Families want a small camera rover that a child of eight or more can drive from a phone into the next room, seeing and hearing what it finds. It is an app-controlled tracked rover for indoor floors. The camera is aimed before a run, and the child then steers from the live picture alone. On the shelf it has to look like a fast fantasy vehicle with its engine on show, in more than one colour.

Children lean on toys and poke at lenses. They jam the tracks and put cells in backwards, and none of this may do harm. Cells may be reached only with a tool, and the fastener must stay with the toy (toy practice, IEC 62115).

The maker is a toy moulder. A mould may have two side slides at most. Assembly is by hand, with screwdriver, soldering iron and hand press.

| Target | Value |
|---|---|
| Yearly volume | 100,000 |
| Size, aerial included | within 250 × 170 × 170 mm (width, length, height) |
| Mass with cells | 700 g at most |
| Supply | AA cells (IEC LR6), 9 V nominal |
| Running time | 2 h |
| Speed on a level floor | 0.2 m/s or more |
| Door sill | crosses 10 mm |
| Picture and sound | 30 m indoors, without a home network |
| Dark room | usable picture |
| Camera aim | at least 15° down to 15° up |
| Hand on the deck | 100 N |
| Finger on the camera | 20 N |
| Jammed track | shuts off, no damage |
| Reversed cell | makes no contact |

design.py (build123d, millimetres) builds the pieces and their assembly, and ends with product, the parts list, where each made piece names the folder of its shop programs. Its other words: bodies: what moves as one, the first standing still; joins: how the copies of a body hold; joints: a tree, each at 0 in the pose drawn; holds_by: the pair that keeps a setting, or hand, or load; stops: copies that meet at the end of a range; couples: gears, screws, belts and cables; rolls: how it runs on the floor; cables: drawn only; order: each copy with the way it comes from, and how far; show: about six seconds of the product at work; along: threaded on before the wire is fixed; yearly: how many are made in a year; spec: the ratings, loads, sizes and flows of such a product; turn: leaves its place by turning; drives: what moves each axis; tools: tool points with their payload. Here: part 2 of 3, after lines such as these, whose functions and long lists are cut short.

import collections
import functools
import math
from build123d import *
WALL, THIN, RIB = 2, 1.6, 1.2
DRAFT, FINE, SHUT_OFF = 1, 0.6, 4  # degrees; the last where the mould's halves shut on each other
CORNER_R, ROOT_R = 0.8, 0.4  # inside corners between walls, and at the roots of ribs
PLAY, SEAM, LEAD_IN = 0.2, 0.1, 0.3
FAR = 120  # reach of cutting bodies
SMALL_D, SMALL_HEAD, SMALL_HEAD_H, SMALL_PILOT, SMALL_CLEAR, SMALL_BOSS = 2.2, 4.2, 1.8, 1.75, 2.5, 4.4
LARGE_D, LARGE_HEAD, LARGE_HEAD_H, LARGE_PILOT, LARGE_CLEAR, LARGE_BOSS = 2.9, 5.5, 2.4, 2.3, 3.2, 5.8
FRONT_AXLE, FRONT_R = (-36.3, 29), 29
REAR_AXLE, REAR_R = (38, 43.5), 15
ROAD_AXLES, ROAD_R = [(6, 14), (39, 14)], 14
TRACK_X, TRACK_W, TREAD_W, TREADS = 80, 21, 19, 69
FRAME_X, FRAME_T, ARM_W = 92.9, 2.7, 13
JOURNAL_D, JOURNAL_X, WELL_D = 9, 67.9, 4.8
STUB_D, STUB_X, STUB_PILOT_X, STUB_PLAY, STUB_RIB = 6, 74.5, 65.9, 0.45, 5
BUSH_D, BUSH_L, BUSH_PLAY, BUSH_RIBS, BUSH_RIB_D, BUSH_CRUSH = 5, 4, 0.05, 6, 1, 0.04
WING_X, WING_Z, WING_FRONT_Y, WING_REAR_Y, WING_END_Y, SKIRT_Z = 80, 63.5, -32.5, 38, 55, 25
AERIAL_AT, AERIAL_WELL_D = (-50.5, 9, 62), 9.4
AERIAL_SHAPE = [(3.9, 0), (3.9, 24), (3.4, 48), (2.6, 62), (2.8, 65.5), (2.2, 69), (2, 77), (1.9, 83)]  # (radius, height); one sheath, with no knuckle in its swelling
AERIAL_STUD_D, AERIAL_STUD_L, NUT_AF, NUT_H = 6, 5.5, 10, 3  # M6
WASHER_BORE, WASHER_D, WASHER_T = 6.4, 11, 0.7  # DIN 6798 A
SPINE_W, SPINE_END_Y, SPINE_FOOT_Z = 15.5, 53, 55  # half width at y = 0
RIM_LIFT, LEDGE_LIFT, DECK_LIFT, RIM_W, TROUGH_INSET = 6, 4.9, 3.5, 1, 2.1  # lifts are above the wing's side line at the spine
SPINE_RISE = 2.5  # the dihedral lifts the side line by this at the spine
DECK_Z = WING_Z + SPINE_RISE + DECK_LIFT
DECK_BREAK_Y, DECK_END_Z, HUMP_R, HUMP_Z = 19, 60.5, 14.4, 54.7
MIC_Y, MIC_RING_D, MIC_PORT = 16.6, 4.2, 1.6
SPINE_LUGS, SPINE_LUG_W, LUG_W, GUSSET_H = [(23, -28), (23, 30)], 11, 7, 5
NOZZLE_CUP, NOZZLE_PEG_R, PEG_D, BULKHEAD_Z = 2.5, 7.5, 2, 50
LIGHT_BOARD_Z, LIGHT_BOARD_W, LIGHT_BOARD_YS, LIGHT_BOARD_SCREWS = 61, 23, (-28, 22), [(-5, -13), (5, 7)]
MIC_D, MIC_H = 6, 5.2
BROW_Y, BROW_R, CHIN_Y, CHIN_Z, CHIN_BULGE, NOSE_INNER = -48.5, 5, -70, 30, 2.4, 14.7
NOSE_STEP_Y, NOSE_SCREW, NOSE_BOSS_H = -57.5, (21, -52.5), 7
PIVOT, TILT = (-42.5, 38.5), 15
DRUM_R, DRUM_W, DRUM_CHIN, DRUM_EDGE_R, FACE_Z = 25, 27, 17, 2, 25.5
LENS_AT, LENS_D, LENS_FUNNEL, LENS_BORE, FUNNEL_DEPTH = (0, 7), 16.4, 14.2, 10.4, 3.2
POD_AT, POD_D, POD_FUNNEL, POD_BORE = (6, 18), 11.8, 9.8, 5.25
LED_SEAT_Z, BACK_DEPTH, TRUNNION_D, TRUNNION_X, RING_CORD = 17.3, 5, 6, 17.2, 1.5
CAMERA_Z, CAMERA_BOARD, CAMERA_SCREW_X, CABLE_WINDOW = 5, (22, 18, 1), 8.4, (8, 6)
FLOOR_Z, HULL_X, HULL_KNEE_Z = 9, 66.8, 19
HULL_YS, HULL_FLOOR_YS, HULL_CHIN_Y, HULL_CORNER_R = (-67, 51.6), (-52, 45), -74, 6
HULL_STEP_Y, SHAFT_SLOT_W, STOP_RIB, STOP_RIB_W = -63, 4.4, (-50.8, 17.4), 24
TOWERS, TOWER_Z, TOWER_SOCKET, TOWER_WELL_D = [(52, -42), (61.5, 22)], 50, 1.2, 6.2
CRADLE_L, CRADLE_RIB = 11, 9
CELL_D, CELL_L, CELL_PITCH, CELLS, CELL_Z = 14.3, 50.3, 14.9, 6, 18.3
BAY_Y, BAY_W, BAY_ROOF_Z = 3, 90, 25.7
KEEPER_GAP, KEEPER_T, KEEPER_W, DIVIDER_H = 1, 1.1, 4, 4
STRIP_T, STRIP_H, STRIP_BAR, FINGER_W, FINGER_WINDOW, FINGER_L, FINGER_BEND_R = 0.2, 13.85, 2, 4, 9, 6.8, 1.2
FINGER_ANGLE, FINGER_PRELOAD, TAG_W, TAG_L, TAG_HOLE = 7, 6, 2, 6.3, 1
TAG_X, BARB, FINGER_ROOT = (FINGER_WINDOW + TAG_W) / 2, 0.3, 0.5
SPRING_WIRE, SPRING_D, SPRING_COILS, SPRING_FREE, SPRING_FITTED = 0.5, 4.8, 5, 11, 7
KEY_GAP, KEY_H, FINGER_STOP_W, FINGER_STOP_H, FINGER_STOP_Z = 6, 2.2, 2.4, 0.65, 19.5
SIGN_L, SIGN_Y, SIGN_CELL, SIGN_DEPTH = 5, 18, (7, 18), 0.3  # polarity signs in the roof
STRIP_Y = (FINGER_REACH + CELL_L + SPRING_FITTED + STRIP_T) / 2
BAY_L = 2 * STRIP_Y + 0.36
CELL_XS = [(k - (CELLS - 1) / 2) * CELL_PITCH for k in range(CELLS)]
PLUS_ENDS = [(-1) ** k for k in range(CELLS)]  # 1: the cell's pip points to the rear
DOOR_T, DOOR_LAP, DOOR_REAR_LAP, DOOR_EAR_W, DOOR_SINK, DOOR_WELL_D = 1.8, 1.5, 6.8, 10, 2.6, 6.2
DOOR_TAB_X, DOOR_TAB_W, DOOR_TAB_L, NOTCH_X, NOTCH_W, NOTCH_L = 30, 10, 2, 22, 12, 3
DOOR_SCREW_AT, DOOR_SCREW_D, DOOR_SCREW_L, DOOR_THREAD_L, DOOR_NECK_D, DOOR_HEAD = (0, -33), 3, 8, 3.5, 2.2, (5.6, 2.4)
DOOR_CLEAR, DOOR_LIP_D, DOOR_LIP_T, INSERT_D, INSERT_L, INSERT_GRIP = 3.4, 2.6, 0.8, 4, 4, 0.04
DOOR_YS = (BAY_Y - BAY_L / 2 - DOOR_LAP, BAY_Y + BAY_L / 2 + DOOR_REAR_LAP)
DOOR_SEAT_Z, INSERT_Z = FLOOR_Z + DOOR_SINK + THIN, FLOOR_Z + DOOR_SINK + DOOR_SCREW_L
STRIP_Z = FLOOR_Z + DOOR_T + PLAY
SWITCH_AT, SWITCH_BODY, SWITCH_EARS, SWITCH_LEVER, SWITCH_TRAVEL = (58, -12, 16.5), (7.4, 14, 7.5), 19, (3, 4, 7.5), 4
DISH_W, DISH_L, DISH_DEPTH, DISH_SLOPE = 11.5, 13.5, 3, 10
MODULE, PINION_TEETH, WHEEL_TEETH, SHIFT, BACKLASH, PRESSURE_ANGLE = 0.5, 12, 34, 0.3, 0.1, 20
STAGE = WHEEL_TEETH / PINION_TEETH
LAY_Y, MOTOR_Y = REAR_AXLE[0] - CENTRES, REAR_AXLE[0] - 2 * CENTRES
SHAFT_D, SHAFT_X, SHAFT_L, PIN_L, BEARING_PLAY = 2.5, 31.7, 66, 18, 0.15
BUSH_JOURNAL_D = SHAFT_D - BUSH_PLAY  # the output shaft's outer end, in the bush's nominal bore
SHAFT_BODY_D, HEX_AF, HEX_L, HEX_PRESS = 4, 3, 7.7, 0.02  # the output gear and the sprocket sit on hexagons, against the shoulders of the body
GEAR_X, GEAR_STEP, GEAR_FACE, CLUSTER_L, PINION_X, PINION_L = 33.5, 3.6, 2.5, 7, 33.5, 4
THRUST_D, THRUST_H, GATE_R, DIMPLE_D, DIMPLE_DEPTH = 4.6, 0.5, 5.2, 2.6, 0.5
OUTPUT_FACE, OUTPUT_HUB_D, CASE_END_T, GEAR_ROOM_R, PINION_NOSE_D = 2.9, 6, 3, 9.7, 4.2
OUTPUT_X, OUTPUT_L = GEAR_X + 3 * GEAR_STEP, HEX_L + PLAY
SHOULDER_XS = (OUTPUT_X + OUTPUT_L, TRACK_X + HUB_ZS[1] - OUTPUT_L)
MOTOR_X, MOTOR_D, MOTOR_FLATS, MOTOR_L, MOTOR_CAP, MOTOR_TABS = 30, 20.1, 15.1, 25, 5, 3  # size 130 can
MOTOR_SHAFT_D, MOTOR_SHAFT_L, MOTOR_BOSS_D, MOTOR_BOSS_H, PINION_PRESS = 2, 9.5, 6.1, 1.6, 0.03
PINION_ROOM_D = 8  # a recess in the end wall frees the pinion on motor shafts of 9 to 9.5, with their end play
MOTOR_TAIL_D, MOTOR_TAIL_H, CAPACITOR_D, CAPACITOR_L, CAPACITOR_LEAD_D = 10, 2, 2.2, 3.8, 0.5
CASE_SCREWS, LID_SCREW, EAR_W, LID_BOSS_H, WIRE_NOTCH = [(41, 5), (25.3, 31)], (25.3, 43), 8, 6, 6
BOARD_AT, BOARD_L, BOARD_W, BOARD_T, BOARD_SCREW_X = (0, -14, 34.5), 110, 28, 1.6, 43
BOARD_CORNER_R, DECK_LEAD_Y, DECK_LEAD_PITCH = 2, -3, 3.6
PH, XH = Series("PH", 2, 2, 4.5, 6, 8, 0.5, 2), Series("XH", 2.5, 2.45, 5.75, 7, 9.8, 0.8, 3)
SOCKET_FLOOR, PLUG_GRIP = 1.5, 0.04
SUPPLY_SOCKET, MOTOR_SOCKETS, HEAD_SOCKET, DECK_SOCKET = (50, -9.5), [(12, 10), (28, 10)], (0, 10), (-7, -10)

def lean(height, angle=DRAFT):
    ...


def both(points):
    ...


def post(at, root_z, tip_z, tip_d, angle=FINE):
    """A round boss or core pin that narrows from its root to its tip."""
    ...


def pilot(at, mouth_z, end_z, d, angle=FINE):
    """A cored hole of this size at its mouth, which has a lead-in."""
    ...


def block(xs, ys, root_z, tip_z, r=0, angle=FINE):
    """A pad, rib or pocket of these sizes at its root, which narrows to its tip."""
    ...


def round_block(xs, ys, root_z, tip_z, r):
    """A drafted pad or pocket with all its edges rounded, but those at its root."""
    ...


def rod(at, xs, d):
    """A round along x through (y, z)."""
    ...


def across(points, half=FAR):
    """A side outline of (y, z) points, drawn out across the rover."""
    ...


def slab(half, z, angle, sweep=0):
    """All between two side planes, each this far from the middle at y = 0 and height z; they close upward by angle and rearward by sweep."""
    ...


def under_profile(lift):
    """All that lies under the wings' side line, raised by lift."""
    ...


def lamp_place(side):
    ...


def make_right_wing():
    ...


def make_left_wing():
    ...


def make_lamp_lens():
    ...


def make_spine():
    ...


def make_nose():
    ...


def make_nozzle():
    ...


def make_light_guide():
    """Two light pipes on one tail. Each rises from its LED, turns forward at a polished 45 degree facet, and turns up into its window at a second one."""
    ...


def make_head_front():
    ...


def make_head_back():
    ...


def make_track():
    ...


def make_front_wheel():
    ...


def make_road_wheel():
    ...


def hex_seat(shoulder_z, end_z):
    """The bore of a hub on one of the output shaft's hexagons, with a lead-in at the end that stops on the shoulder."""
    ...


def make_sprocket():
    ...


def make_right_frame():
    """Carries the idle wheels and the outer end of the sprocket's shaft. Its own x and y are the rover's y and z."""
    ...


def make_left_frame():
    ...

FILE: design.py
def make_aerial():
    with BuildPart() as aerial:
        with BuildSketch(Plane.XZ):
            with BuildLine():
                foot, body, neck, knuckle, joint, tip = AERIAL_SHAPE[0], AERIAL_SHAPE[1], AERIAL_SHAPE[3], AERIAL_SHAPE[5], AERIAL_SHAPE[6], AERIAL_SHAPE[7]
                Polyline((0, tip[1] + tip[0]), (0, -AERIAL_STUD_L), (AERIAL_STUD_D / 2, -AERIAL_STUD_L), (AERIAL_STUD_D / 2, 0), foot, body)
                ThreePointArc(*AERIAL_SHAPE[1:4])
                Spline(*AERIAL_SHAPE[3:6], tangents=((0, 1), (-0.1, 1)))
                Polyline(knuckle, joint, (joint[0] - PLAY, joint[1] + PLAY), (joint[0], joint[1] + 2 * PLAY), tip)
                TangentArc(tip, (0, tip[1] + tip[0]), tangent=(0, 1))
            make_face()
        revolve(axis=Axis.Z)
    return aerial.part


# ---------------------------------------------------------------- hull

def outward(side, x, at):
    """The place of a piece whose own z points out along an axle at (y, z)."""
    return Plane((side * x, *at), x_dir=(0, side, 0), z_dir=(side, 0, 0)).location


def tub(inset):
    """The hull's outside, or its inside with the corners rounded by half the wall: a boat-shaped tub with a bulge under the nose."""
    parts = []
    for front, half, z in ((HULL_YS[0], HULL_X, FLOOR_Z), (HULL_CHIN_Y, NOSE_INNER + WALL + 0.6, SKIRT_Z)):
        rise = lean(DECK_Z + WALL - HULL_KNEE_Z)
        with BuildSketch(Plane.YZ.offset(-FAR)) as side:
            Polygon((HULL_FLOOR_YS[0], FLOOR_Z), (HULL_FLOOR_YS[1], FLOOR_Z), (HULL_YS[1], HULL_KNEE_Z), (HULL_YS[1] + rise, DECK_Z + WALL), (front - rise, DECK_Z + WALL), (front, HULL_KNEE_Z), align=None)
            fillet(side.vertices().filter_by(lambda v: v.Y < DECK_Z), HULL_CORNER_R)
            if inset:
                offset(amount=-inset)
        part = (Solid.extrude(side.sketch.face(), (2 * FAR, 0, 0)) & slab(half - inset, z, -DRAFT)).solid()
        if inset:
            part = part.fillet(inset / 2, [e for e in part.edges() if abs(e.center().X) > half / 2 and e.center().Z < DECK_Z - WALL])
        parts.append(part)
    return parts[0] + parts[1].split(Plane.XZ.offset(-PIVOT[0]))


def under_rim():
    """All under the hull's rim, which follows the wings and steps down at the front, the bulkhead and the sprocket shafts.
    The round foot of each slot takes the shaft when a knock bends it."""
    front = across([(-FAR, SKIRT_Z - SEAM), (HULL_STEP_Y, SKIRT_Z - SEAM), (HULL_STEP_Y + lean(FAR, 2), FAR), (-FAR, FAR)], FAR + 1)
    bulkhead = slab(SPINE_W - RIM_W, BULKHEAD_Z, -SHUT_OFF) & block((-FAR, FAR), (HULL_FLOOR_YS[1], FAR), BULKHEAD_Z - SEAM, FAR, angle=0)
    y, z, half = *REAR_AXLE, SHAFT_SLOT_W / 2
    slot = across([(y - half, z), (y + half, z), (y + half + lean(z), 2 * z), (y - half - lean(z), 2 * z)], FAR + 1) + rod(REAR_AXLE, (-FAR - 1, FAR + 1), SHAFT_SLOT_W)
    slot -= slab(HULL_X - 2 * WALL, 0, 0)
    return Pos(0, 0, 0.4 - SPINE_RISE) * under_profile(-WALL - SEAM) - front - bulkhead - slot + block((-FAR, FAR), (-FAR, 0), 0, SKIRT_Z - SEAM, angle=0)


def door_outline(grow, z, notch=False):
    """The door's recess, grown all round; the notch lets a fingernail behind the door's edge."""
    with BuildSketch(Plane.XY.offset(z)) as outline:
        with Locations((0, sum(DOOR_YS) / 2)):
            RectangleRounded(BAY_W + 2 * (DOOR_LAP + grow), DOOR_YS[1] - DOOR_YS[0] + 2 * grow, 2 + grow)
        with Locations((0, DOOR_YS[0])):
            SlotCenterToCenter(2 * (DOOR_YS[0] - DOOR_SCREW_AT[1]), DOOR_EAR_W + 2 * grow, 90)
        if notch:
            with Locations((NOTCH_X, DOOR_YS[0])):
                RectangleRounded(NOTCH_W + 2 * grow, 2 * (NOTCH_L + grow), 2 + grow)
    return outline.sketch.face()


def switch_screws():
    return [(SWITCH_AT[0], SWITCH_AT[1] + side * SWITCH_EARS / 2) for side in (-1, 1)]


def board_screws():
    return [(BOARD_AT[0] + side * BOARD_SCREW_X, BOARD_AT[1]) for side in (-1, 1)]


def tag_slots():
    y = BAY_Y - STRIP_Y
    return [((x - TAG_X - TAG_W / 2 - PLAY, x - TAG_X + TAG_W / 2 + PLAY), (y - SEAM / 2, y + KEEPER_GAP - SEAM)) for x in (CELL_XS[0], CELL_XS[-1])]


def switch_slot():
    x, y, _ = SWITCH_AT
    half_x, half_y = SWITCH_LEVER[0] / 2 + 0.5, (SWITCH_LEVER[1] + SWITCH_TRAVEL) / 2 + 0.5
    return (x - half_x, x + half_x), (y - half_y, y + half_y)


def switch_dish():
    """The finger's dish in the belly, in which the lever lies flush."""
    x, y, _ = SWITCH_AT
    return block((x - DISH_W / 2, x + DISH_W / 2), (y - DISH_L / 2, y + DISH_L / 2), FLOOR_Z, FLOOR_Z + DISH_DEPTH, WALL, DISH_SLOPE)


@functools.cache
def hull_room():
    """The inside of the hull, round its bay, towers, posts and cradles."""
    roof, ear = BAY_ROOF_Z + WALL, REAR_AXLE[1] - THIN
    with BuildPart() as room:
        add(tub(WALL))
        add(block((-BAY_W / 2 - WALL, BAY_W / 2 + WALL), (BAY_Y - BAY_L / 2 - WALL, BAY_Y + BAY_L / 2 + WALL), FLOOR_Z, roof, WALL), mode=Mode.SUBTRACT)
        add(Solid.extrude(door_outline(WALL, FLOOR_Z, True), (0, 0, DOOR_T + WALL)), mode=Mode.SUBTRACT)
        fillet([e for face in room.faces() for foot in face.inner_wires() for e in foot.edges()], CORNER_R)  # round the feet of the bay and of the door's recess
        for side in (-1, 1):  # windows for the door's tabs
            xs = (side * (DOOR_TAB_X - DOOR_TAB_W / 2 - LEAD_IN), side * (DOOR_TAB_X + DOOR_TAB_W / 2 + LEAD_IN))
            add(block(xs, (BAY_Y + BAY_L / 2 + WALL + SEAM, DOOR_YS[1] + DOOR_TAB_L + CORNER_R + SEAM), FLOOR_Z + DOOR_T - SEAM, FLOOR_Z + DOOR_T + WALL + CORNER_R, angle=0))
        posts = [post(at, FLOOR_Z, TOWER_Z + TOWER_SOCKET, TOWER_WELL_D + 2 * THIN) for at in both(TOWERS)]
        posts += [post(at, FLOOR_Z, PIVOT[1], WELL_D + 2 * RIB + PLAY) for at in both([NOSE_SCREW])]
        posts += [post(DOOR_SCREW_AT, FLOOR_Z, INSERT_Z, 2 * INSERT_D), post(DOOR_SCREW_AT, FLOOR_Z, DOOR_SEAT_Z + THIN, DOOR_EAR_W + 2 * RIB),
                  block((-THIN, THIN), (DOOR_SCREW_AT[1], BAY_Y - BAY_L / 2), FLOOR_Z, INSERT_Z)]
        posts += [block((SWITCH_AT[0] - DISH_W / 2 - RIB, HULL_X), (SWITCH_AT[1] - DISH_L / 2 - RIB, SWITCH_AT[1] + DISH_L / 2 + RIB), FLOOR_Z, FLOOR_Z + DISH_DEPTH + THIN)]
        posts += [post(at, roof, ear, LARGE_BOSS) for at in both(CASE_SCREWS)]
        posts += [post(at, roof, BOARD_AT[2], SMALL_BOSS) for at in board_screws()]
        posts += [post(at, FLOOR_Z, SWITCH_AT[2], SMALL_BOSS) for at in switch_screws()]
        posts += [block((-4, 4), (BOARD_AT[1] - 0.7, BOARD_AT[1] + 0.7), roof, BOARD_AT[2])]
        add(posts, mode=Mode.SUBTRACT)
        # cradles of the camera head, each with a rib; a rib behind each front stub; the rib that ends the downward tilt
        foot = lean(PIVOT[1] - FLOOR_Z, FINE)
        for side in (-1, 1):
            add(block((side * (NOSE_INNER - foot), side * (NOSE_INNER + THIN + PLAY + foot)), (PIVOT[0] - CRADLE_L / 2, PIVOT[0] + CRADLE_L / 2), FLOOR_Z, PIVOT[1]), mode=Mode.SUBTRACT)
            add(block((side * (NOSE_INNER + 0.5), side * (NOSE_INNER + CRADLE_RIB)), (PIVOT[0] - THIN / 2, PIVOT[0] + THIN / 2), FLOOR_Z, PIVOT[1] - TRUNNION_D), mode=Mode.SUBTRACT)
            add(block((side * (HULL_X - WALL - STUB_RIB), side * HULL_X), (FRONT_AXLE[0] - THIN / 2, FRONT_AXLE[0] + THIN / 2), FLOOR_Z, FRONT_AXLE[1] + STUB_D), mode=Mode.SUBTRACT)
        add(block((-STOP_RIB_W / 2, STOP_RIB_W / 2), (STOP_RIB[0], STOP_RIB[0] + THIN), FLOOR_Z, STOP_RIB[1]), mode=Mode.SUBTRACT)
    return room.part


def cell_bay():
    """The bay, with ribs between the cells, a T-shaped keeper at each edge of each contact, keys and a stop at each plus contact, and the cells' signs."""
    with BuildPart() as bay:
        add(block((-BAY_W / 2, BAY_W / 2), (BAY_Y - BAY_L / 2, BAY_Y + BAY_L / 2), FLOOR_Z, BAY_ROOF_Z))
        fillet(bay.edges().group_by(Axis.Z)[-1], CORNER_R)  # the contacts are pushed in as far as this round
        gaps = [(k - CELLS / 2) * CELL_PITCH for k in range(CELLS + 1)]
        ribs = [block((x - RIB / 2, x + RIB / 2), (BAY_Y - CELL_L / 3, BAY_Y + CELL_L / 3), BAY_ROOF_Z, BAY_ROOF_Z - DIVIDER_H) for x in gaps[1:-1]]
        for end, xs in ((-1, [gaps[0], *gaps[1::2], gaps[-1]]), (1, gaps[::2])):
            wall = BAY_Y + end * STRIP_Y
            for x in xs:
                ribs.append(block((x - RIB / 2, x + RIB / 2), (wall + end, wall - end * (KEEPER_GAP + KEEPER_T / 2)), BAY_ROOF_Z, STRIP_Z))
                ribs.append(block((x - KEEPER_W / 2, x + KEEPER_W / 2), (wall - end * KEEPER_GAP, wall - end * (KEEPER_GAP + KEEPER_T)), BAY_ROOF_Z, STRIP_Z))
        for x, end in zip(CELL_XS, PLUS_ENDS):
            wall = BAY_Y + end * STRIP_Y
            ribs += [block((x + side * KEY_GAP / 2, x + side * (KEY_GAP / 2 + RIB)), (wall + end, wall - end * KEY_H), BAY_ROOF_Z, STRIP_Z + STRIP_BAR + SEAM) for side in (-1, 1)]
            ribs.append(block((x - FINGER_STOP_W / 2, x + FINGER_STOP_W / 2), (wall + end, wall - end * FINGER_STOP_H), BAY_ROOF_Z, FINGER_STOP_Z))
        add(ribs, mode=Mode.SUBTRACT)
        with BuildSketch(mode=Mode.PRIVATE) as sign:  # a cell with its pip, between plus and minus
            Rectangle(*SIGN_CELL)
            with Locations((0, SIGN_CELL[1] / 2)):
                Rectangle(SIGN_CELL[0] / 2, SIGN_CELL[0] / 2)
            with GridLocations(0, 2 * SIGN_Y, 1, 2):
                Rectangle(SIGN_L, RIB)
            with Locations((0, SIGN_Y)):
                Rectangle(RIB, SIGN_L)
        with BuildSketch(Plane.XY.offset(BAY_ROOF_Z)):
            with Locations(*[Location((x, BAY_Y), 90 - 90 * end) for x, end in zip(CELL_XS, PLUS_ENDS)]):
                add(sign.sketch)
        extrude(amount=SIGN_DEPTH)
    return bay.part


def make_hull():
    roof = BAY_ROOF_Z + WALL
    with BuildPart() as hull:
        add(tub(0))
        add(under_rim(), mode=Mode.INTERSECT)
        add(hull_room(), mode=Mode.SUBTRACT)
        add(cell_bay(), mode=Mode.SUBTRACT)
        add(Solid.extrude(door_outline(0, FLOOR_Z, True), (0, 0, DOOR_T)), mode=Mode.SUBTRACT)
        holes = [block(*slot, BAY_ROOF_Z - CORNER_R, roof, angle=0) for slot in tag_slots()]
        holes += [switch_dish(), block(*switch_slot(), FLOOR_Z + DISH_DEPTH, FLOOR_Z + DISH_DEPTH + THIN, 0.5, 0), rod(PIVOT, (-NOSE_INNER - 3, NOSE_INNER + 3), TRUNNION_D + PLAY)]
        for at in both(TOWERS):
            holes += [post(at, FLOOR_Z, TOWER_Z - WALL, TOWER_WELL_D), post(at, TOWER_Z - WALL, TOWER_Z, LARGE_CLEAR, 0), post(at, TOWER_Z + TOWER_SOCKET, TOWER_Z, LARGE_BOSS + PLAY, 10)]
        for at in both([NOSE_SCREW]):
            holes += [post(at, FLOOR_Z, PIVOT[1] - THIN, WELL_D), post(at, PIVOT[1] - THIN, PIVOT[1], SMALL_CLEAR, 0)]
        holes += [post(DOOR_SCREW_AT, FLOOR_Z + DOOR_T, DOOR_SEAT_Z, DOOR_EAR_W - PLAY, DRAFT), pilot(DOOR_SCREW_AT, DOOR_SEAT_Z, INSERT_Z - INSERT_L, DOOR_CLEAR, 0),
                  pilot(DOOR_SCREW_AT, INSERT_Z, INSERT_Z - INSERT_L, INSERT_D - INSERT_GRIP, 0)]
        holes += [pilot(at, REAR_AXLE[1] - THIN, roof, LARGE_PILOT) for at in both(CASE_SCREWS)]
        holes += [pilot(at, BOARD_AT[2], roof, SMALL_PILOT) for at in board_screws()]
        holes += [pilot(at, SWITCH_AT[2], FLOOR_Z + 0.9, SMALL_PILOT) for at in switch_screws()]
        add(holes, mode=Mode.SUBTRACT)
        # stubs for the side frames' journals
        stubs = [outward(side, 0, at) for side in (-1, 1) for at in (FRONT_AXLE, *ROAD_AXLES)]
        add([place * post((0, 0), HULL_X - 1, STUB_X, STUB_D) for place in stubs])
        add([place * pilot((0, 0), STUB_X, STUB_PILOT_X, SMALL_PILOT) for place in stubs], mode=Mode.SUBTRACT)
    return hull.part


def make_cell_door():
    front, rear = DOOR_YS[0] + PLAY, DOOR_YS[1] - PLAY
    with BuildPart() as door:
        extrude(door_outline(-PLAY, 0), DOOR_T)
        for x in CELL_XS[1:]:
            add(block((x - CELL_PITCH / 2 - RIB / 2, x - CELL_PITCH / 2 + RIB / 2), (BAY_Y - CELL_L / 2.5, BAY_Y + CELL_L / 2.5), DOOR_T, DOOR_T + 2.5))
        for side in (-1, 1):
            tip = DOOR_YS[1] + DOOR_TAB_L
            with BuildSketch(Plane.YZ.offset(side * DOOR_TAB_X)) as tab:
                Polygon((rear - DOOR_T, DOOR_T), (tip, DOOR_T), (tip, DOOR_T + THIN), (rear - DOOR_T, DOOR_T + THIN), align=None)
                chamfer(tab.vertices().group_by(Axis.X)[-1].sort_by(Axis.Y)[0], 2 * LEAD_IN)
            extrude(amount=DOOR_TAB_W / 2, both=True)
        add(block((NOTCH_X - NOTCH_W / 2, NOTCH_X + NOTCH_W / 2), (front - 1, front + 1), DOOR_T, DOOR_T / 2, angle=0), mode=Mode.SUBTRACT)  # for the fingernail
        # the screw's thread is wound once through the lip, which then keeps it by its neck
        add(post(DOOR_SCREW_AT, DOOR_T, DOOR_SINK + THIN, DOOR_EAR_W - 3 * PLAY, DRAFT))
        add([post(DOOR_SCREW_AT, 0, DOOR_SINK, DOOR_WELL_D), post(DOOR_SCREW_AT, DOOR_SINK, DOOR_SINK + DOOR_LIP_T, DOOR_LIP_D, 0),
             post(DOOR_SCREW_AT, DOOR_SINK + THIN, DOOR_SINK + DOOR_LIP_T, DOOR_CLEAR, 0)], mode=Mode.SUBTRACT)
    return door.part


def strip_half_width(cells):
    return cells * CELL_PITCH / 2 - RIB / 2 - SEAM / 2


def strip_edge(half):
    return [(half, 0), (half, STRIP_BAR), (half + BARB, STRIP_BAR + BARB), (half, 2 * STRIP_BAR), (half, STRIP_H)]


def contact_strip(cells, fingers, tag):
    """A plate of spring strip, as wide as so many cells. It slides into the bay's keepers, where barbs hold it; at a plus end it has a finger in an open window."""
    half = strip_half_width(cells)
    with BuildPart() as strip:
        with BuildSketch():
            edge = strip_edge(half)
            Polygon(*edge, *[(-x, y) for x, y in reversed(edge)], align=None)
            if tag:
                with Locations((TAG_X, STRIP_H)):
                    Rectangle(TAG_W, TAG_L, align=(Align.CENTER, Align.MIN))
                with Locations((TAG_X, STRIP_H + TAG_L - TAG_W / 2)):
                    Circle(TAG_HOLE / 2, mode=Mode.SUBTRACT)
            for x in fingers:
                with Locations((x, STRIP_BAR)):
                    Rectangle(FINGER_WINDOW, STRIP_H - STRIP_BAR, align=(Align.CENTER, Align.MIN), mode=Mode.SUBTRACT)
        extrude(amount=STRIP_T)
        for x in fingers:
            with BuildSketch(Plane.YZ.offset(x - FINGER_W / 2)):
                with BuildLine():
                    root = Line((STRIP_BAR, STRIP_T / 2), (STRIP_BAR + FINGER_ROOT, STRIP_T / 2))
                    bend = JernArc(root @ 1, (1, 0), FINGER_BEND_R + STRIP_T / 2, FINGER_ANGLE)
                    Line(bend @ 1, bend @ 1 + (bend % 1) * FINGER_L)
                trace(line_width=STRIP_T)
            extrude(amount=FINGER_W, dir=(1, 0, 0))
    return strip.part


def make_link_contact():
    return contact_strip(2, [-CELL_PITCH / 2], False)


def make_front_link_contact():
    with BuildPart() as link:
        add(mirror(make_link_contact(), Plane.YZ, mode=Mode.PRIVATE))
    return link.part


def make_end_contact():
    return contact_strip(1, [0], True)


def make_minus_contact():
    return contact_strip(1, [], True)


def make_cell_spring():
    with BuildPart() as spring:
        with BuildSketch():
            Circle(SPRING_D / 2)
            Circle(SPRING_D / 2 - SPRING_WIRE, mode=Mode.SUBTRACT)
        extrude(amount=SPRING_FITTED)
    return spring.part


# ---------------------------------------------------------------- gearbox

def gear_outline(teeth, shift, phase):
    """Involute teeth; with phase 0 a tooth points along x, with 0.5 a gap."""
    pitch, pressure = MODULE * teeth / 2, math.radians(PRESSURE_ANGLE)
    base, tip, root = pitch * math.cos(pressure), pitch + MODULE * (1 + shift), pitch - MODULE * (1.25 - shift)
    involute = lambda a: math.tan(a) - a
    thickness = MODULE * (math.pi / 2 + 2 * shift * math.tan(pressure)) - BACKLASH / 2
    half = lambda r: thickness / 2 / pitch + involute(pressure) - involute(math.acos(min(base / r, 1)))
    low = max(base, root)
    with BuildSketch() as outline:
        with BuildLine():
            for k in range(teeth):
                at = lambda r, side, k=k: Vector(r, 0).rotate(Axis.Z, 360 * (k + phase) / teeth + side * math.degrees(half(r)))
                for side in (-1, 1):
                    ThreePointArc(at(low, side), at((low + tip) / 2, side), at(tip, side))
                    if low > root:
                        Line(at(root, side), at(low, side))
                RadiusArc(at(tip, -1), at(tip, 1), -tip)
                RadiusArc(at(root, 1), at(root, -1, k + 1), -root)
        make_face()
    return outline.sketch


def make_motor_pinion():
    """Pressed on until the motor's shaft stands on the floor of its blind bore."""
    depth = MOTOR_X + MOTOR_SHAFT_L - PINION_X
    with BuildPart() as pinion:
        extrude(gear_outline(PINION_TEETH, SHIFT, 0), PINION_L)
        add(post((0, 0), PINION_L, depth + RIB, PINION_NOSE_D))
        add(pilot((0, 0), 0, depth, MOTOR_SHAFT_D - PINION_PRESS, 0), mode=Mode.SUBTRACT)
    return pinion.part


def gear_wheel(face):
    """A wheel behind its thrust boss, which keeps it off its neighbour's teeth; the gate is sunk in a dimple, outside those teeth."""
    with BuildPart() as wheel:
        extrude(Plane.XY.offset(THRUST_H) * gear_outline(WHEEL_TEETH, -SHIFT, 0.5), face)
        add(post((0, 0), THRUST_H, 0, THRUST_D, 10))
        add(post((GATE_R, 0), THRUST_H, THRUST_H + DIMPLE_DEPTH, DIMPLE_D, 10), mode=Mode.SUBTRACT)
    return wheel.part


def make_cluster_gear():
    with BuildPart() as gear:
        add(gear_wheel(GEAR_FACE))
        extrude(Plane.XY.offset(THRUST_H + GEAR_FACE) * gear_outline(PINION_TEETH, SHIFT, 0), CLUSTER_L - THRUST_H - GEAR_FACE)
        add(pilot((0, 0), 0, CLUSTER_L, SHAFT_D + BEARING_PLAY, 0), mode=Mode.SUBTRACT)
    return gear.part


def make_output_gear():
    with BuildPart() as gear:
        add(gear_wheel(OUTPUT_FACE))
        add(post((0, 0), THRUST_H + OUTPUT_FACE, OUTPUT_L, OUTPUT_HUB_D, 0))
        add(hex_seat(OUTPUT_L, 0), mode=Mode.SUBTRACT)
    return gear.part


def make_output_shaft():
    """A journal and a hexagon at each end of a stout body."""
    start, end = (x - SHAFT_X for x in SHOULDER_XS)
    with BuildPart() as shaft:
        Cylinder(SHAFT_D / 2, start, align=(Align.CENTER, Align.CENTER, Align.MIN))
        Cylinder(BUSH_JOURNAL_D / 2, SHAFT_L, align=(Align.CENTER, Align.CENTER, Align.MIN))
        rims = shaft.edges().filter_by(GeomType.CIRCLE).sort_by(Axis.Z)
        chamfer([rims[0], rims[-1]], LEAD_IN)
        with BuildSketch(Plane.XY.offset(start - HEX_L)):
            RegularPolygon(HEX_AF / 2, 6, major_radius=False)
        extrude(amount=end - start + 2 * HEX_L)
        add(post((0, 0), start, end, SHAFT_BODY_D, 0))
    return shaft.part


def half_seat(y, xs, d, way):
    """A half bearing along x, with a lead-in at each lip."""
    mouth, throat = d / 2 + LEAD_IN, d / 2 - LEAD_IN
    lead_in = Face(Wire.make_polygon([(xs[0], y + u, way * v) for u, v in ((-mouth, 0), (mouth, 0), (throat, 2 * LEAD_IN), (-throat, 2 * LEAD_IN))]))
    return rod((y, 0), xs, d) + Solid.extrude(lead_in, (xs[1] - xs[0], 0, 0))

def gearbox_half(way):
    """What case (way -1) and lid (way 1) share: rooms and half bearings for both motors and both trains. z = 0 is the plane of the shafts."""
    motor_x, motor_y, room = MOTOR_X + BEARING_PLAY, MOTOR_D / 2 + BEARING_PLAY, (GEAR_X - PLAY, GEAR_X + 2 * (CLUSTER_L + PLAY))
    room_ys, rear_y = (MOTOR_Y - 4.2, REAR_AXLE[0] + GEAR_ROOM_R), REAR_AXLE[0]
    with BuildPart() as half:
        add(round_block((-motor_x - THIN, motor_x + THIN), (MOTOR_Y - motor_y - THIN, MOTOR_Y + motor_y + THIN), 0, way * (MOTOR_FLATS / 2 + THIN), CORNER_R + THIN))
        for side in (-1, 1):
            add(round_block((side * motor_x, side * (room[1] + CASE_END_T)), (room_ys[0] - THIN, room_ys[1] + THIN), 0, way * (GEAR_ROOM_R + THIN), CORNER_R + THIN))
        with BuildSketch():
            for side in (-1, 1):
                with Locations((side * CASE_SCREWS[0][0], CASE_SCREWS[0][1] - EAR_W / 2)):
                    RectangleRounded(EAR_W, 1.5 * EAR_W, 3.5, align=(Align.CENTER, Align.MIN))
                with Locations((side * (LID_SCREW[0] + EAR_W / 4), LID_SCREW[1] + EAR_W / 2)):
                    RectangleRounded(1.5 * EAR_W, LID_SCREW[1] - MOTOR_Y, 3.5, align=(Align.CENTER, Align.MAX))
        extrude(amount=way * THIN)
        add(round_block((-motor_x, motor_x), (MOTOR_Y - motor_y, MOTOR_Y + motor_y), 0, way * MOTOR_FLATS / 2, CORNER_R), mode=Mode.SUBTRACT)
        add(block((-WIRE_NOTCH / 2, WIRE_NOTCH / 2), (0, MOTOR_Y), 0, way * WIRE_NOTCH / 2, angle=3), mode=Mode.SUBTRACT)
        for side in (-1, 1):
            add(round_block((side * room[0], side * room[1]), room_ys, 0, way * GEAR_ROOM_R, CORNER_R), mode=Mode.SUBTRACT)
            back, spacer = MOTOR_X - MOTOR_L - SEAM / 2, GEAR_X + GEAR_STEP - BEARING_PLAY
            add(block((side * (back - RIB), side * back), (MOTOR_Y - 4.8, MOTOR_Y + 4.8), way * MOTOR_FLATS / 2, way * (MOTOR_TAIL_D / 2 + PLAY)))
            add(block((side * (spacer - RIB), side * spacer), (rear_y - 2.3, room_ys[1] + 0.5), way * GEAR_ROOM_R, 0))
            add([half_seat(MOTOR_Y, (side * (MOTOR_X - 1), side * GEAR_X), MOTOR_BOSS_D + SEAM, way),
                 rod((MOTOR_Y, 0), (side * (motor_x + THIN), side * (room[0] + 1)), PINION_ROOM_D),
                 half_seat(LAY_Y, (side * (SHAFT_X - SEAM), side * (SHAFT_X + PIN_L + SEAM)), SHAFT_D + SEAM / 2, way),
                 half_seat(rear_y, (side * (SHAFT_X - PLAY), side * (spacer + 1)), SHAFT_D + BEARING_PLAY, way),
                 half_seat(rear_y, (side * (room[1] - 1), side * FAR), OUTPUT_HUB_D + PLAY, way)], mode=Mode.SUBTRACT)
        with Locations(*both(CASE_SCREWS)):
            Cylinder(LARGE_CLEAR / 2, 2 * THIN, mode=Mode.SUBTRACT)
    return half.part


def case_pegs():
    return both([(LID_SCREW[0], (LID_SCREW[1] + CASE_SCREWS[1][1]) / 2)])


def make_gear_case():
    with BuildPart() as case:
        add(gearbox_half(-1))
        for at in both([LID_SCREW]):
            add(post(at, -THIN, -LID_BOSS_H - 1, SMALL_BOSS))
            add(pilot(at, 0, -LID_BOSS_H, SMALL_PILOT), mode=Mode.SUBTRACT)
        for at in case_pegs():
            add(post(at, 0, THIN, PEG_D - SEAM, 3))
    return case.part


def make_gear_lid():
    with BuildPart() as lid:
        add(gearbox_half(1))
        for at in both([LID_SCREW]):
            add(post(at, 0, THIN, SMALL_CLEAR, 0), mode=Mode.SUBTRACT)
        for at in case_pegs():
            add(post(at, 0, THIN, PEG_D + PLAY, 0), mode=Mode.SUBTRACT)
    return lid.part


# ---------------------------------------------------------------- boards

def make_main_board():
    with BuildPart() as board:
        with BuildSketch():
            RectangleRounded(BOARD_L, BOARD_W, BOARD_CORNER_R)
            with GridLocations(2 * BOARD_SCREW_X, 0, 2, 1):
                Circle(SMALL_CLEAR / 2, mode=Mode.SUBTRACT)
        extrude(amount=BOARD_T)
    return board.part


def make_deck_board():
    with BuildPart() as board:
        with BuildSketch():
            with Locations((0, sum(LIGHT_BOARD_YS) / 2)):
                RectangleRounded(LIGHT_BOARD_W, LIGHT_BOARD_YS[1] - LIGHT_BOARD_YS[0], BOARD_CORNER_R)
            with Locations(*LIGHT_BOARD_SCREWS):
                Circle(SMALL_CLEAR / 2, mode=Mode.SUBTRACT)
        extrude(amount=BOARD_T)
    return board.part


# ---------------------------------------------------------------- bought parts

UP, DOWN = (Align.CENTER, Align.CENTER, Align.MIN), (Align.CENTER, Align.CENTER, Align.MAX)


def make_screw(d, length):
    """Pan-head tapping screw with a cross recess."""
    head, height = (SMALL_HEAD, SMALL_HEAD_H) if d == SMALL_D else (LARGE_HEAD, LARGE_HEAD_H)
    with BuildPart() as screw:
        with BuildSketch(Plane.XZ) as section:
            Polygon((0, -length), (0.1 * d, -length), (d / 2, 0.8 * d - length), (d / 2, 0), (head / 2, 0), (head / 2, height), (0, height), align=None)
            fillet(section.vertices().group_by(Axis.X)[-1].sort_by(Axis.Y)[-1], 0.4 * height)
        revolve(axis=Axis.Z)
        with Locations((0, 0, height)), PolarLocations(0, 2, angular_range=180):
            Box(0.55 * head, 0.13 * head, 0.6 * height, align=DOWN, mode=Mode.SUBTRACT)
    return screw.part


def make_door_screw():
    """Captive pan-head machine screw: its neck is thinner than its thread."""
    head, height = DOOR_HEAD
    with BuildPart() as screw:
        with BuildSketch(Plane.XZ) as section:
            Polygon((0, -DOOR_SCREW_L), (DOOR_SCREW_D / 2, -DOOR_SCREW_L), (DOOR_SCREW_D / 2, DOOR_THREAD_L - DOOR_SCREW_L), (DOOR_NECK_D / 2, DOOR_THREAD_L - DOOR_SCREW_L),
                    (DOOR_NECK_D / 2, 0), (head / 2, 0), (head / 2, height), (0, height), align=None)
            fillet(section.vertices().group_by(Axis.X)[-1].sort_by(Axis.Y)[-1], 0.4 * height)
            chamfer(section.vertices().group_by(Axis.Y)[0].sort_by(Axis.X)[-1], LEAD_IN)
        revolve(axis=Axis.Z)
        with Locations((0, 0, height)), PolarLocations(0, 2, angular_range=180):
            Box(0.55 * head, 0.13 * head, 0.6 * height, align=DOWN, mode=Mode.SUBTRACT)
    return screw.part


def make_door_insert():
    with BuildPart() as insert:
        Cylinder(INSERT_D / 2, INSERT_L, align=DOWN)
        Cylinder(DOOR_SCREW_D / 2, INSERT_L, align=DOWN, mode=Mode.SUBTRACT)
    return insert.part


def make_gear_pin():
    with BuildPart() as pin:
        Cylinder(SHAFT_D / 2, PIN_L, align=UP)
        chamfer(pin.edges().filter_by(GeomType.CIRCLE), 0.25)
    return pin.part


def make_shaft_bush():
    with BuildPart() as bush:
        Cylinder(BUSH_D / 2, BUSH_L, align=UP)
        chamfer(bush.edges().filter_by(GeomType.CIRCLE), PLAY)
        Cylinder(SHAFT_D / 2, BUSH_L, align=UP, mode=Mode.SUBTRACT)
    return bush.part


def make_motor():
    with BuildPart() as motor:
        for top, length, less in ((0, MOTOR_L - MOTOR_CAP, 0), (MOTOR_CAP - MOTOR_L, MOTOR_CAP, 1)):
            with BuildSketch(Plane.XY.offset(top)):
                Circle((MOTOR_D - less) / 2)
                Rectangle(MOTOR_D, MOTOR_FLATS - less, mode=Mode.INTERSECT)
            extrude(amount=-length)
        fillet(motor.faces().sort_by(Axis.Z)[-1].edges(), 0.9)
        Cylinder(MOTOR_BOSS_D / 2, MOTOR_BOSS_H, align=UP)
        Cylinder(MOTOR_SHAFT_D / 2 + 0.02, 2 * MOTOR_BOSS_H + 2, mode=Mode.SUBTRACT)
        with Locations((0, 0, -MOTOR_L)):
            Cylinder(MOTOR_TAIL_D / 2, MOTOR_TAIL_H, align=DOWN)
            with GridLocations(2 * MOTOR_D / 3, 0, 2, 1):
                Box(0.4, 2, MOTOR_TABS, align=DOWN)
    return motor.part


def make_motor_shaft():
    with BuildPart() as shaft:
        with Locations((0, 0, MOTOR_SHAFT_L)):
            Cylinder(MOTOR_SHAFT_D / 2, MOTOR_SHAFT_L + MOTOR_BOSS_H + 0.9, align=DOWN)
        chamfer(shaft.edges().group_by(Axis.Z)[-1], 0.2)
    return shaft.part


def make_motor_capacitor():
    """Axial ceramic capacitor, with its leads cropped to the motor's tags."""
    with BuildPart() as capacitor:
        Cylinder(CAPACITOR_D / 2, CAPACITOR_L, rotation=(0, 90, 0))
        fillet(capacitor.edges().filter_by(GeomType.CIRCLE), CAPACITOR_D / 4)
        Cylinder(CAPACITOR_LEAD_D / 2, 2 * MOTOR_D / 3 + 2, rotation=(0, 90, 0))
    return capacitor.part


def make_cell():
    with BuildPart() as cell:
        Cylinder(CELL_D / 2, CELL_L - 1.2, align=UP)
        fillet(cell.edges().filter_by(GeomType.CIRCLE), 0.5)
        Cylinder(2.55, CELL_L, align=UP)
    return cell.part


def make_switch_body():
    with BuildPart() as body:
        with BuildSketch():
            RectangleRounded(SWITCH_BODY[0], SWITCH_EARS + SMALL_BOSS, 2)
            with GridLocations(0, SWITCH_EARS, 1, 2):
                Circle(SMALL_CLEAR / 2, mode=Mode.SUBTRACT)
        extrude(amount=0.5)
        Box(*SWITCH_BODY, align=UP)
        Box(SWITCH_LEVER[0] + PLAY, SWITCH_LEVER[1] + SWITCH_TRAVEL, 2, align=UP, mode=Mode.SUBTRACT)
        with Locations((0, 0, SWITCH_BODY[2])), GridLocations(0, SWITCH_TRAVEL, 1, 3):
            Box(1.6, 0.5, 3, align=UP)
    return body.part


def make_switch_lever():
    with BuildPart() as lever:
        with Locations((0, 0, 2 - SEAM / 2)):
            Box(*SWITCH_LEVER[:2], SWITCH_LEVER[2] + 2, align=DOWN)
    return lever.part


def make_socket(ways, series=PH):
    """JST top-entry header; the slot in its wall keys the plug."""
    row, well = (ways - 1) * series.pitch, series.height - SOCKET_FLOOR
    with BuildPart() as socket:
        Box(row + 2 * series.end, series.depth, series.height, align=UP)
        with Locations((0, 0, series.height)):
            Box(row + 2 * (series.end - series.wall), series.depth - 2 * series.wall, well, align=DOWN, mode=Mode.SUBTRACT)
            Box(row, series.depth, well, align=(Align.CENTER, Align.MAX, Align.MAX), mode=Mode.SUBTRACT)
    return socket.part


def make_plug(ways, series=PH):
    row, well = (ways - 1) * series.pitch, series.height - SOCKET_FLOOR
    with BuildPart() as plug:
        with Locations((0, 0, SOCKET_FLOOR)):
            Box(row + 2 * (series.end - series.wall) + PLUG_GRIP, series.depth - 2 * series.wall + PLUG_GRIP, well, align=UP)
            Box(row - PLAY, series.depth / 2, well, align=(Align.CENTER, Align.MAX, Align.MIN))
        with Locations((0, 0, series.height)):
            Box(row + 2 * series.end, series.depth, series.mated - series.height, align=UP)
    return plug.part


def make_camera():
    """USB board camera with an M8 lens in a threaded holder."""
    front = FACE_Z - FUNNEL_DEPTH - CAMERA_Z
    with BuildPart() as camera:
        with BuildSketch():
            RectangleRounded(*CAMERA_BOARD[:2], 1)
            with GridLocations(2 * CAMERA_SCREW_X, 0, 2, 1):
                Circle(SMALL_CLEAR / 2, mode=Mode.SUBTRACT)
        extrude(amount=CAMERA_BOARD[2])
        Box(11, 11, 6, align=UP)
        Cylinder(4, front, align=UP)
        with Locations((0, 0, front)):
            Cylinder(LENS_BORE / 2 - PLAY, 3, align=DOWN)
            Cone(2, 3.4, 0.8, align=DOWN, mode=Mode.SUBTRACT)
        with Locations((0, 0, front - 4.2)):
            Sphere(4, arc_size1=55, align=None)
        Box(7.5, 3.5, 3, align=DOWN)
    return camera.part


def make_lamp():
    with BuildPart() as lamp:
        Cylinder(2.9, 1, align=UP)
        with BuildSketch(Plane.XZ) as section:
            Rectangle(2.5, 8.6, align=(Align.MIN, Align.MIN))
            fillet(section.vertices().group_by(Axis.X)[-1].sort_by(Axis.Y)[-1], 2.4)
        revolve(axis=Axis.Z)
        with GridLocations(2.5, 0, 2, 1):
            Box(0.5, 0.5, 4, align=DOWN)
    return lamp.part


def make_microphone():
    with BuildPart() as capsule:
        Cylinder(MIC_D / 2, MIC_H, align=UP)
        fillet(capsule.edges().group_by(Axis.Z)[-1], 0.25)
        with Locations((0, 0, MIC_H)):
            Cylinder(0.4, 1, mode=Mode.SUBTRACT)
    return capsule.part


def make_friction_ring():
    with BuildPart() as ring:
        Torus((TRUNNION_D + RING_CORD) / 2, RING_CORD / 2)
    return ring.part


def make_lock_washer():
    with BuildPart() as washer:
        with BuildSketch():
            Circle(WASHER_D / 2)
            Circle(WASHER_BORE / 2, mode=Mode.SUBTRACT)
        extrude(amount=WASHER_T)
    return washer.part


def make_nut():
    with BuildPart() as nut:
        with BuildSketch():
            RegularPolygon(NUT_AF / 2, 6, major_radius=False)
            Circle(AERIAL_STUD_D / 2, mode=Mode.SUBTRACT)
        extrude(amount=NUT_H)
    return nut.part


# ---------------------------------------------------------------- places

def facing(at, way):
    return Plane(at, z_dir=way).location


def on_board(at):
    return Location((BOARD_AT[0] + at[0], BOARD_AT[1] + at[1], BOARD_AT[2] + BOARD_T))


def on_bay_end(end, x):
    return Plane((x, BAY_Y + end * STRIP_Y, STRIP_Z), x_dir=(end, 0, 0), z_dir=(0, -end, 0)).location


def along_cell(x, plus_end, distance):
    """On a cell's axis and facing its plus end, this far from the back of its minus contact."""
    return facing((x, BAY_Y + plus_end * (distance - STRIP_Y), CELL_Z), (0, plus_end, 0))


SIDES, ABOVE, BELOW = (-1, 1), (0, 0, 1), (0, 0, -1)
HEAD_PLACE = Location((0, *PIVOT), (90 - TILT, 0, 0))
NOZZLE_PLACE = Plane((0, SPINE_END_Y, HUMP_Z), x_dir=(-1, 0, 0), z_dir=(0, 1, 0)).location
MOTOR_AXLE, LAY_AXLE = (MOTOR_Y, REAR_AXLE[1]), (LAY_Y, REAR_AXLE[1])
CLUSTERS = [(GEAR_X, LAY_AXLE), (GEAR_X + GEAR_STEP, REAR_AXLE), (GEAR_X + 2 * GEAR_STEP, LAY_AXLE)]
RING_X = (DRUM_W / 2 + NOSE_INNER) / 2

if __name__ == "__main__":
    track, lens, front_wheel, road_wheel, sprocket = make_track(), make_lamp_lens(), make_front_wheel(), make_road_wheel(), make_sprocket()
    motor, motor_shaft, pinion, cluster, output_gear = make_motor(), make_motor_shaft(), make_motor_pinion(), make_cluster_gear(), make_output_gear()
    shaft, pin, ring = make_output_shaft(), make_gear_pin(), make_friction_ring()
    cell, link, front_link, spring = make_cell(), make_link_contact(), make_front_link_contact(), make_cell_spring()
    socket, plug, bush, capacitor = make_socket(2), make_plug(2), make_shaft_bush(), make_motor_capacitor()
    short_screw, long_screw, large_screw = make_screw(SMALL_D, 6.5), make_screw(SMALL_D, 9.5), make_screw(LARGE_D, 9.5)
    head_screw = make_screw(SMALL_D, 16)
    assembly = Compound(children=[
        Location() * make_hull(),  # Hull-1
        Location() * make_right_wing(),  # Right wing-1
        Location() * make_left_wing(),  # Left wing-1
        Location() * make_spine(),  # Spine-1
        Location() * make_nose(),  # Nose-1
        Location() * make_light_guide(),  # Light guide-1
        NOZZLE_PLACE * make_nozzle(),  # Nozzle-1
        *[lamp_place(side) * lens for side in SIDES],  # Lamp lens
        Location(AERIAL_AT) * make_aerial(),  # Aerial-1
        Location(AERIAL_AT) * Pos(0, 0, -THIN - WASHER_T) * make_lock_washer(),  # Lock washer-1
        Location(AERIAL_AT) * Pos(0, 0, -THIN - WASHER_T - NUT_H) * make_nut(),  # Aerial nut-1
        Location((0, 0, LIGHT_BOARD_Z)) * make_deck_board(),  # Deck board-1
        Location((0, MIC_Y, LIGHT_BOARD_Z + BOARD_T)) * make_microphone(),  # Microphone-1
        HEAD_PLACE * make_head_front(),  # Head front-1
        HEAD_PLACE * make_head_back(),  # Head back-1
        HEAD_PLACE * Pos(*LENS_AT, CAMERA_Z) * make_camera(),  # Camera-1
        HEAD_PLACE * Pos(*POD_AT, LED_SEAT_Z - 1) * make_lamp(),  # Night lamp-1
        *[HEAD_PLACE * facing((side * CAMERA_SCREW_X, LENS_AT[1], -BACK_DEPTH), BELOW) * head_screw for side in SIDES],  # Head screw
        *[outward(side, RING_X, PIVOT) * ring for side in SIDES],  # Friction ring
        *[outward(1, side * TRACK_X, (0, 0)) * track for side in SIDES],  # Track
        *[outward(side, TRACK_X, FRONT_AXLE) * front_wheel for side in SIDES],  # Front wheel
        *[outward(side, TRACK_X, REAR_AXLE) * sprocket for side in SIDES],  # Sprocket
        *[outward(side, TRACK_X, at) * road_wheel for side in SIDES for at in ROAD_AXLES],  # Road wheel
        outward(-1, FRAME_X, (0, 0)) * make_left_frame(),  # Left frame-1
        outward(1, FRAME_X, (0, 0)) * make_right_frame(),  # Right frame-1
        *[outward(side, FRAME_X, REAR_AXLE) * bush for side in SIDES],  # Shaft bush
        *[outward(side, STUB_X + THIN, at) * long_screw for side in SIDES for at in (FRONT_AXLE, *ROAD_AXLES)],  # Frame screw
        Location((0, 0, REAR_AXLE[1])) * make_gear_case(),  # Gear case-1
        Location((0, 0, REAR_AXLE[1])) * make_gear_lid(),  # Gear lid-1
        *[outward(side, MOTOR_X, MOTOR_AXLE) * motor for side in SIDES],  # Motor
        *[outward(side, MOTOR_X, MOTOR_AXLE) * motor_shaft for side in SIDES],  # Motor shaft
        *[outward(side, MOTOR_X - MOTOR_L - MOTOR_TABS - CAPACITOR_LEAD_D / 2, MOTOR_AXLE) * capacitor for side in SIDES],  # Motor capacitor
        *[outward(side, PINION_X, MOTOR_AXLE) * pinion for side in SIDES],  # Motor pinion
        *[outward(side, x, at) * cluster for side in SIDES for x, at in CLUSTERS],  # Cluster gear
        *[outward(side, OUTPUT_X, REAR_AXLE) * output_gear for side in SIDES],  # Output gear
        *[outward(side, SHAFT_X, REAR_AXLE) * shaft for side in SIDES],  # Output shaft
        *[outward(side, SHAFT_X, LAY_AXLE) * pin for side in SIDES],  # Gear pin
        *[Location((*at, REAR_AXLE[1] + THIN)) * short_screw for at in both([LID_SCREW])],  # Lid screw
        *[Location((*at, REAR_AXLE[1] + THIN)) * large_screw for at in both(CASE_SCREWS)],  # Gearbox screw
        Location(BOARD_AT) * make_main_board(),  # Main board-1
        on_board(SUPPLY_SOCKET) * make_socket(2, XH),  # Supply socket-1
        on_board(SUPPLY_SOCKET) * make_plug(2, XH),  # Supply plug-1
        *[on_board(at) * socket for at in MOTOR_SOCKETS],  # Two-way socket
        *[on_board(at) * plug for at in MOTOR_SOCKETS],  # Two-way plug
        on_board(HEAD_SOCKET) * make_socket(6),  # Head socket-1
        on_board(HEAD_SOCKET) * make_plug(6),  # Head plug-1
        on_board(DECK_SOCKET) * make_socket(4),  # Deck socket-1
        on_board(DECK_SOCKET) * make_plug(4),  # Deck plug-1
        *[Location((*at, BOARD_AT[2] + BOARD_T)) * short_screw for at in board_screws()],  # Board screw
        *[facing((*at, LIGHT_BOARD_Z), BELOW) * short_screw for at in LIGHT_BOARD_SCREWS],  # Board screw
        *[facing((*at, SPINE_FOOT_Z), BELOW) * short_screw for at in both(SPINE_LUGS)],  # Spine screw
        facing((0, SPINE_END_Y - THIN, HUMP_Z), (0, -1, 0)) * short_screw,  # Nozzle screw-1
        *[facing((*at, PIVOT[1] - THIN), BELOW) * short_screw for at in both([NOSE_SCREW])],  # Nose screw
        *[facing((*at, TOWER_Z - WALL), BELOW) * large_screw for at in both(TOWERS)],  # Shell screw
        Location(SWITCH_AT) * make_switch_body(),  # Switch body-1
        Location(SWITCH_AT) * Pos(0, -SWITCH_TRAVEL / 2) * make_switch_lever(),  # Switch lever-1
        *[Location((*at, SWITCH_AT[2] + 0.5)) * short_screw for at in switch_screws()],  # Switch screw
        *[on_bay_end(1, k * CELL_PITCH) * link for k in (-2, 0, 2)],  # Link contact
        *[on_bay_end(-1, k * CELL_PITCH) * front_link for k in (-1, 1)],  # Front link contact
        on_bay_end(-1, CELL_XS[-1]) * make_end_contact(),  # End contact-1
        on_bay_end(-1, CELL_XS[0]) * make_minus_contact(),  # Minus contact-1
        *[along_cell(x, end, STRIP_T) * spring for x, end in zip(CELL_XS, PLUS_ENDS)],  # Cell spring
        *[along_cell(x, end, STRIP_T + SPRING_FITTED) * cell for x, end in zip(CELL_XS, PLUS_ENDS)],  # Cell
        Location((0, 0, FLOOR_Z)) * make_cell_door(),  # Cell door-1
        Location((*DOOR_SCREW_AT, INSERT_Z)) * make_door_insert(),  # Door insert-1
        facing((*DOOR_SCREW_AT, FLOOR_Z + DOOR_SINK), BELOW) * make_door_screw(),  # Door screw-1
    ])


def made(name, material, finish, **more):
    return {name: {"folder": name.lower().replace(" ", "_"), "material": material, "finish": finish, **more}}


def copies(name, *numbers):
    return [f"{name}-{k}" for k in numbers]


def put(names, way=ABOVE, travel=80):
    return {"put": names if isinstance(names, list) else [names], "from": list(way), "travel": travel}


def plug_top(at, way=0, series=PH):
    return [BOARD_AT[0] + at[0] + way * series.pitch / 2, BOARD_AT[1] + at[1], BOARD_AT[2] + BOARD_T + series.mated]


def in_head(*point):
    return list((HEAD_PLACE * Pos(*point)).position)


def wire(colour, d, *points):
    return {"d": d, "finish": f"{colour} plastic", "through": [[*p[2:], list(p[0]), list(p[1])] if len(p) > 2 else ["hull", list(p[0]), list(p[1])] for p in points]}


BLACK, SIGHT = "#17181a plastic", list(HEAD_PLACE.z_axis.direction)
BEHIND = [-v for v in SIGHT]
MOTOR = "small brushed DC motor 130, 6 V, 12500 rpm, knurled shaft"
SWITCH = "panel slide switch SPDT 3 A with ears, 4 mm travel"
RATIO, GEAR_EFFICIENCY = STAGE ** 4, 0.65
MOTOR_RATED, MOTOR_STALL, MOTOR_RPM = 0.0007, 0.0036, 12500  # N m at 6 V
MOTOR_VOLTS, MOTOR_OHMS, SENSE_VOLTS, SENSE_OHMS = 6, 6, 0.5, 0.56
MOTOR_PEAK = MOTOR_STALL * (SENSE_VOLTS / SENSE_OHMS) / (MOTOR_VOLTS / MOTOR_OHMS)  # at the bridge's current limit
SUPPLY_TAGS = [(x - TAG_X, BAY_Y - STRIP_Y + STRIP_T / 2, STRIP_Z + STRIP_H + TAG_L) for x in (CELL_XS[0], CELL_XS[-1])]
SPRUNG_PLATES = ["Minus contact-1", "Link contact-1", "Front link contact-1", "Link contact-2", "Front link contact-2", "Link contact-3"]  # at the minus end of each cell
SOCKETS = ["Supply socket-1", *copies("Two-way socket", 1, 2), "Head socket-1", "Deck socket-1"]
SWITCH_TAGS = [(SWITCH_AT[0], SWITCH_AT[1] + k * SWITCH_TRAVEL, SWITCH_AT[2] + SWITCH_BODY[2] + 3) for k in (0, 1)]

bodies, joints, couples, drives, trains, running_gear, motor_leads = {"hull": []}, [], [], [], [], [], []
for n, (side, name) in enumerate(zip(SIDES, ("left", "right")), 1):
    out, gears, road = (side, 0, 0), copies("Cluster gear", 3 * n - 2, 3 * n - 1, 3 * n), copies("Road wheel", 2 * n - 1, 2 * n)
    turning = {"sprocket": (REAR_AXLE, TRACK_X, [f"Sprocket-{n}", f"Output shaft-{n}", f"Output gear-{n}"]),
               "third gear": (LAY_AXLE, CLUSTERS[2][0], [gears[2]]), "second gear": (REAR_AXLE, CLUSTERS[1][0], [gears[1]]), "first gear": (LAY_AXLE, GEAR_X, [gears[0]]),
               "rotor": (MOTOR_AXLE, MOTOR_X, [f"Motor shaft-{n}", f"Motor pinion-{n}"]), "front wheel": (FRONT_AXLE, TRACK_X, [f"Front wheel-{n}"]),
               "middle wheel": (ROAD_AXLES[0], TRACK_X, road[:1]), "rear wheel": (ROAD_AXLES[1], TRACK_X, road[1:])}
    for part, (at, x, members) in turning.items():
        bodies[f"{name} {part}"] = members
        joints.append({"name": f"{name} {part}", "type": "hinge", "on": "hull", "moves": f"{name} {part}", "at": [side * x, *at], "axis": [1, 0, 0]})
    train = ["sprocket", "third gear", "second gear", "first gear", "rotor"]
    couples += [{"follows": f"{name} {b}", "drive": f"{name} {a}", "ratio": -STAGE, "between": [turning[b][2][-1], turning[a][2][-1]]} for a, b in zip(train, train[1:])]
    couples += [{"follows": f"{name} {wheel}", "drive": f"{name} sprocket", "between": [turning[wheel][2][0], f"Sprocket-{n}"], "belt": f"Track-{n}"} for wheel in ("front wheel", "middle wheel", "rear wheel")]
    drives.append({"joint": f"{name} sprocket", "by": [f"Motor-{n}", f"Motor shaft-{n}"], "rated": round(MOTOR_RATED * RATIO * GEAR_EFFICIENCY, 3),
                   "peak": round(MOTOR_PEAK * RATIO * GEAR_EFFICIENCY, 3), "speed": round(6 * MOTOR_RPM / RATIO), "brake": False})
    inward = (-side, 0, 0)
    trains += [{"group": f"{name} motor", "steps": [{"put": [f"Motor-{n}", f"Motor shaft-{n}"]}, put(f"Motor pinion-{n}", out, 10), put(f"Motor capacitor-{n}", inward, 10)]},
               {"group": f"{name} layshaft", "steps": [{"put": [f"Gear pin-{n}"]}, put(gears[0], inward, 25), put(gears[2], out, 25)]},
               {"group": f"{name} output", "steps": [{"put": [f"Output shaft-{n}"]}, put(f"Sprocket-{n}", out, 40), put(f"Output gear-{n}", inward, 25), put(gears[1], inward, 25)]},
               *[put(f"@{name} {axle}") for axle in ("motor", "layshaft", "output")]]
    running_gear += [{"group": f"{name} bogie", "steps": [{"put": [f"{name.title()} frame-1"]}, put([f"Shaft bush-{n}", f"Front wheel-{n}", *road], inward, 40)]},
                     put(f"@{name} bogie", out, 40), put(copies("Frame screw", 3 * n - 2, 3 * n - 1, 3 * n), out, 50),
                     {"put": [f"Track-{n}"], "in_place": "wound"}]  # endless, and stretched over the wheels by hand
    for way, colour in ((-1, "red"), (1, "black")):
        z, top = REAR_AXLE[1] + way * 1.4, plug_top(MOTOR_SOCKETS[n - 1], way)
        tag = (side * (MOTOR_X - MOTOR_L - MOTOR_TABS), MOTOR_Y + way * MOTOR_D / 3, REAR_AXLE[1] + way * 0.8)
        over_capacitor = [((side * 1.2, MOTOR_Y, z + 1), (0, -1, 0))] if way > 0 else []
        motor_leads.append(wire(colour, 1, (tag, (-side * 0.3, -1, 0.3 * way)), *over_capacitor, ((side * 1.2, 3, z), (0, -1, 0)), ((side * 1.2 + 5, 0, z + 6.5), (1, -0.3, 0.3)),
                                ((top[0] - 4, top[1] + 1, top[2] + 3 + 2 * n + way / 2), (1, -0.2, -0.2)), (top, BELOW)))

product = {
    "name": "App-controlled tracked camera rover",
    "yearly": 100000,
    "pieces": {
        **made("Hull", "ABS", BLACK), **made("Cell door", "ABS", BLACK),
        **made("Right wing", "ABS", "#f1f1ee plastic"), **made("Left wing", "ABS", "#f1f1ee plastic"),
        **made("Spine", "ABS", BLACK), **made("Nose", "ABS", BLACK), **made("Nozzle", "ABS", "chrome"),
        **made("Lamp lens", "PC", "#d9590f plastic"), **made("Light guide", "PC", "#8496a0 plastic"),
        **made("Head front", "ABS", BLACK), **made("Head back", "ABS", BLACK),
        **made("Left frame", "ABS", BLACK), **made("Right frame", "ABS", BLACK), **made("Track", "rubber NR", "#353a44 rubber"),
        **made("Front wheel", "acetal (POM)", BLACK), **made("Road wheel", "acetal (POM)", BLACK), **made("Sprocket", "acetal (POM)", BLACK),
        **made("Gear case", "ABS", "grey plastic"), **made("Gear lid", "ABS", "grey plastic"),
        **made("Motor pinion", "acetal (POM)", "white plastic"), **made("Cluster gear", "acetal (POM)", "white plastic"), **made("Output gear", "acetal (POM)", "white plastic"),
        **made("Output shaft", "cold-heading steel C10C", "nickel"),
        **made("Link contact", "stainless spring steel 301", "nickel", flexible=True), **made("Front link contact", "stainless spring steel 301", "nickel", flexible=True),
        **made("End contact", "stainless spring steel 301", "nickel", flexible=True), **made("Minus contact", "stainless spring steel 301", "nickel"),
        **made("Cell spring", "spring steel", "nickel"),
        **made("Main board", "FR4", "green"), **made("Deck board", "FR4", "green"),
        "Motor": {"bought": MOTOR, "material": "steel", "finish": "zinc steel", "grams": 16.6},
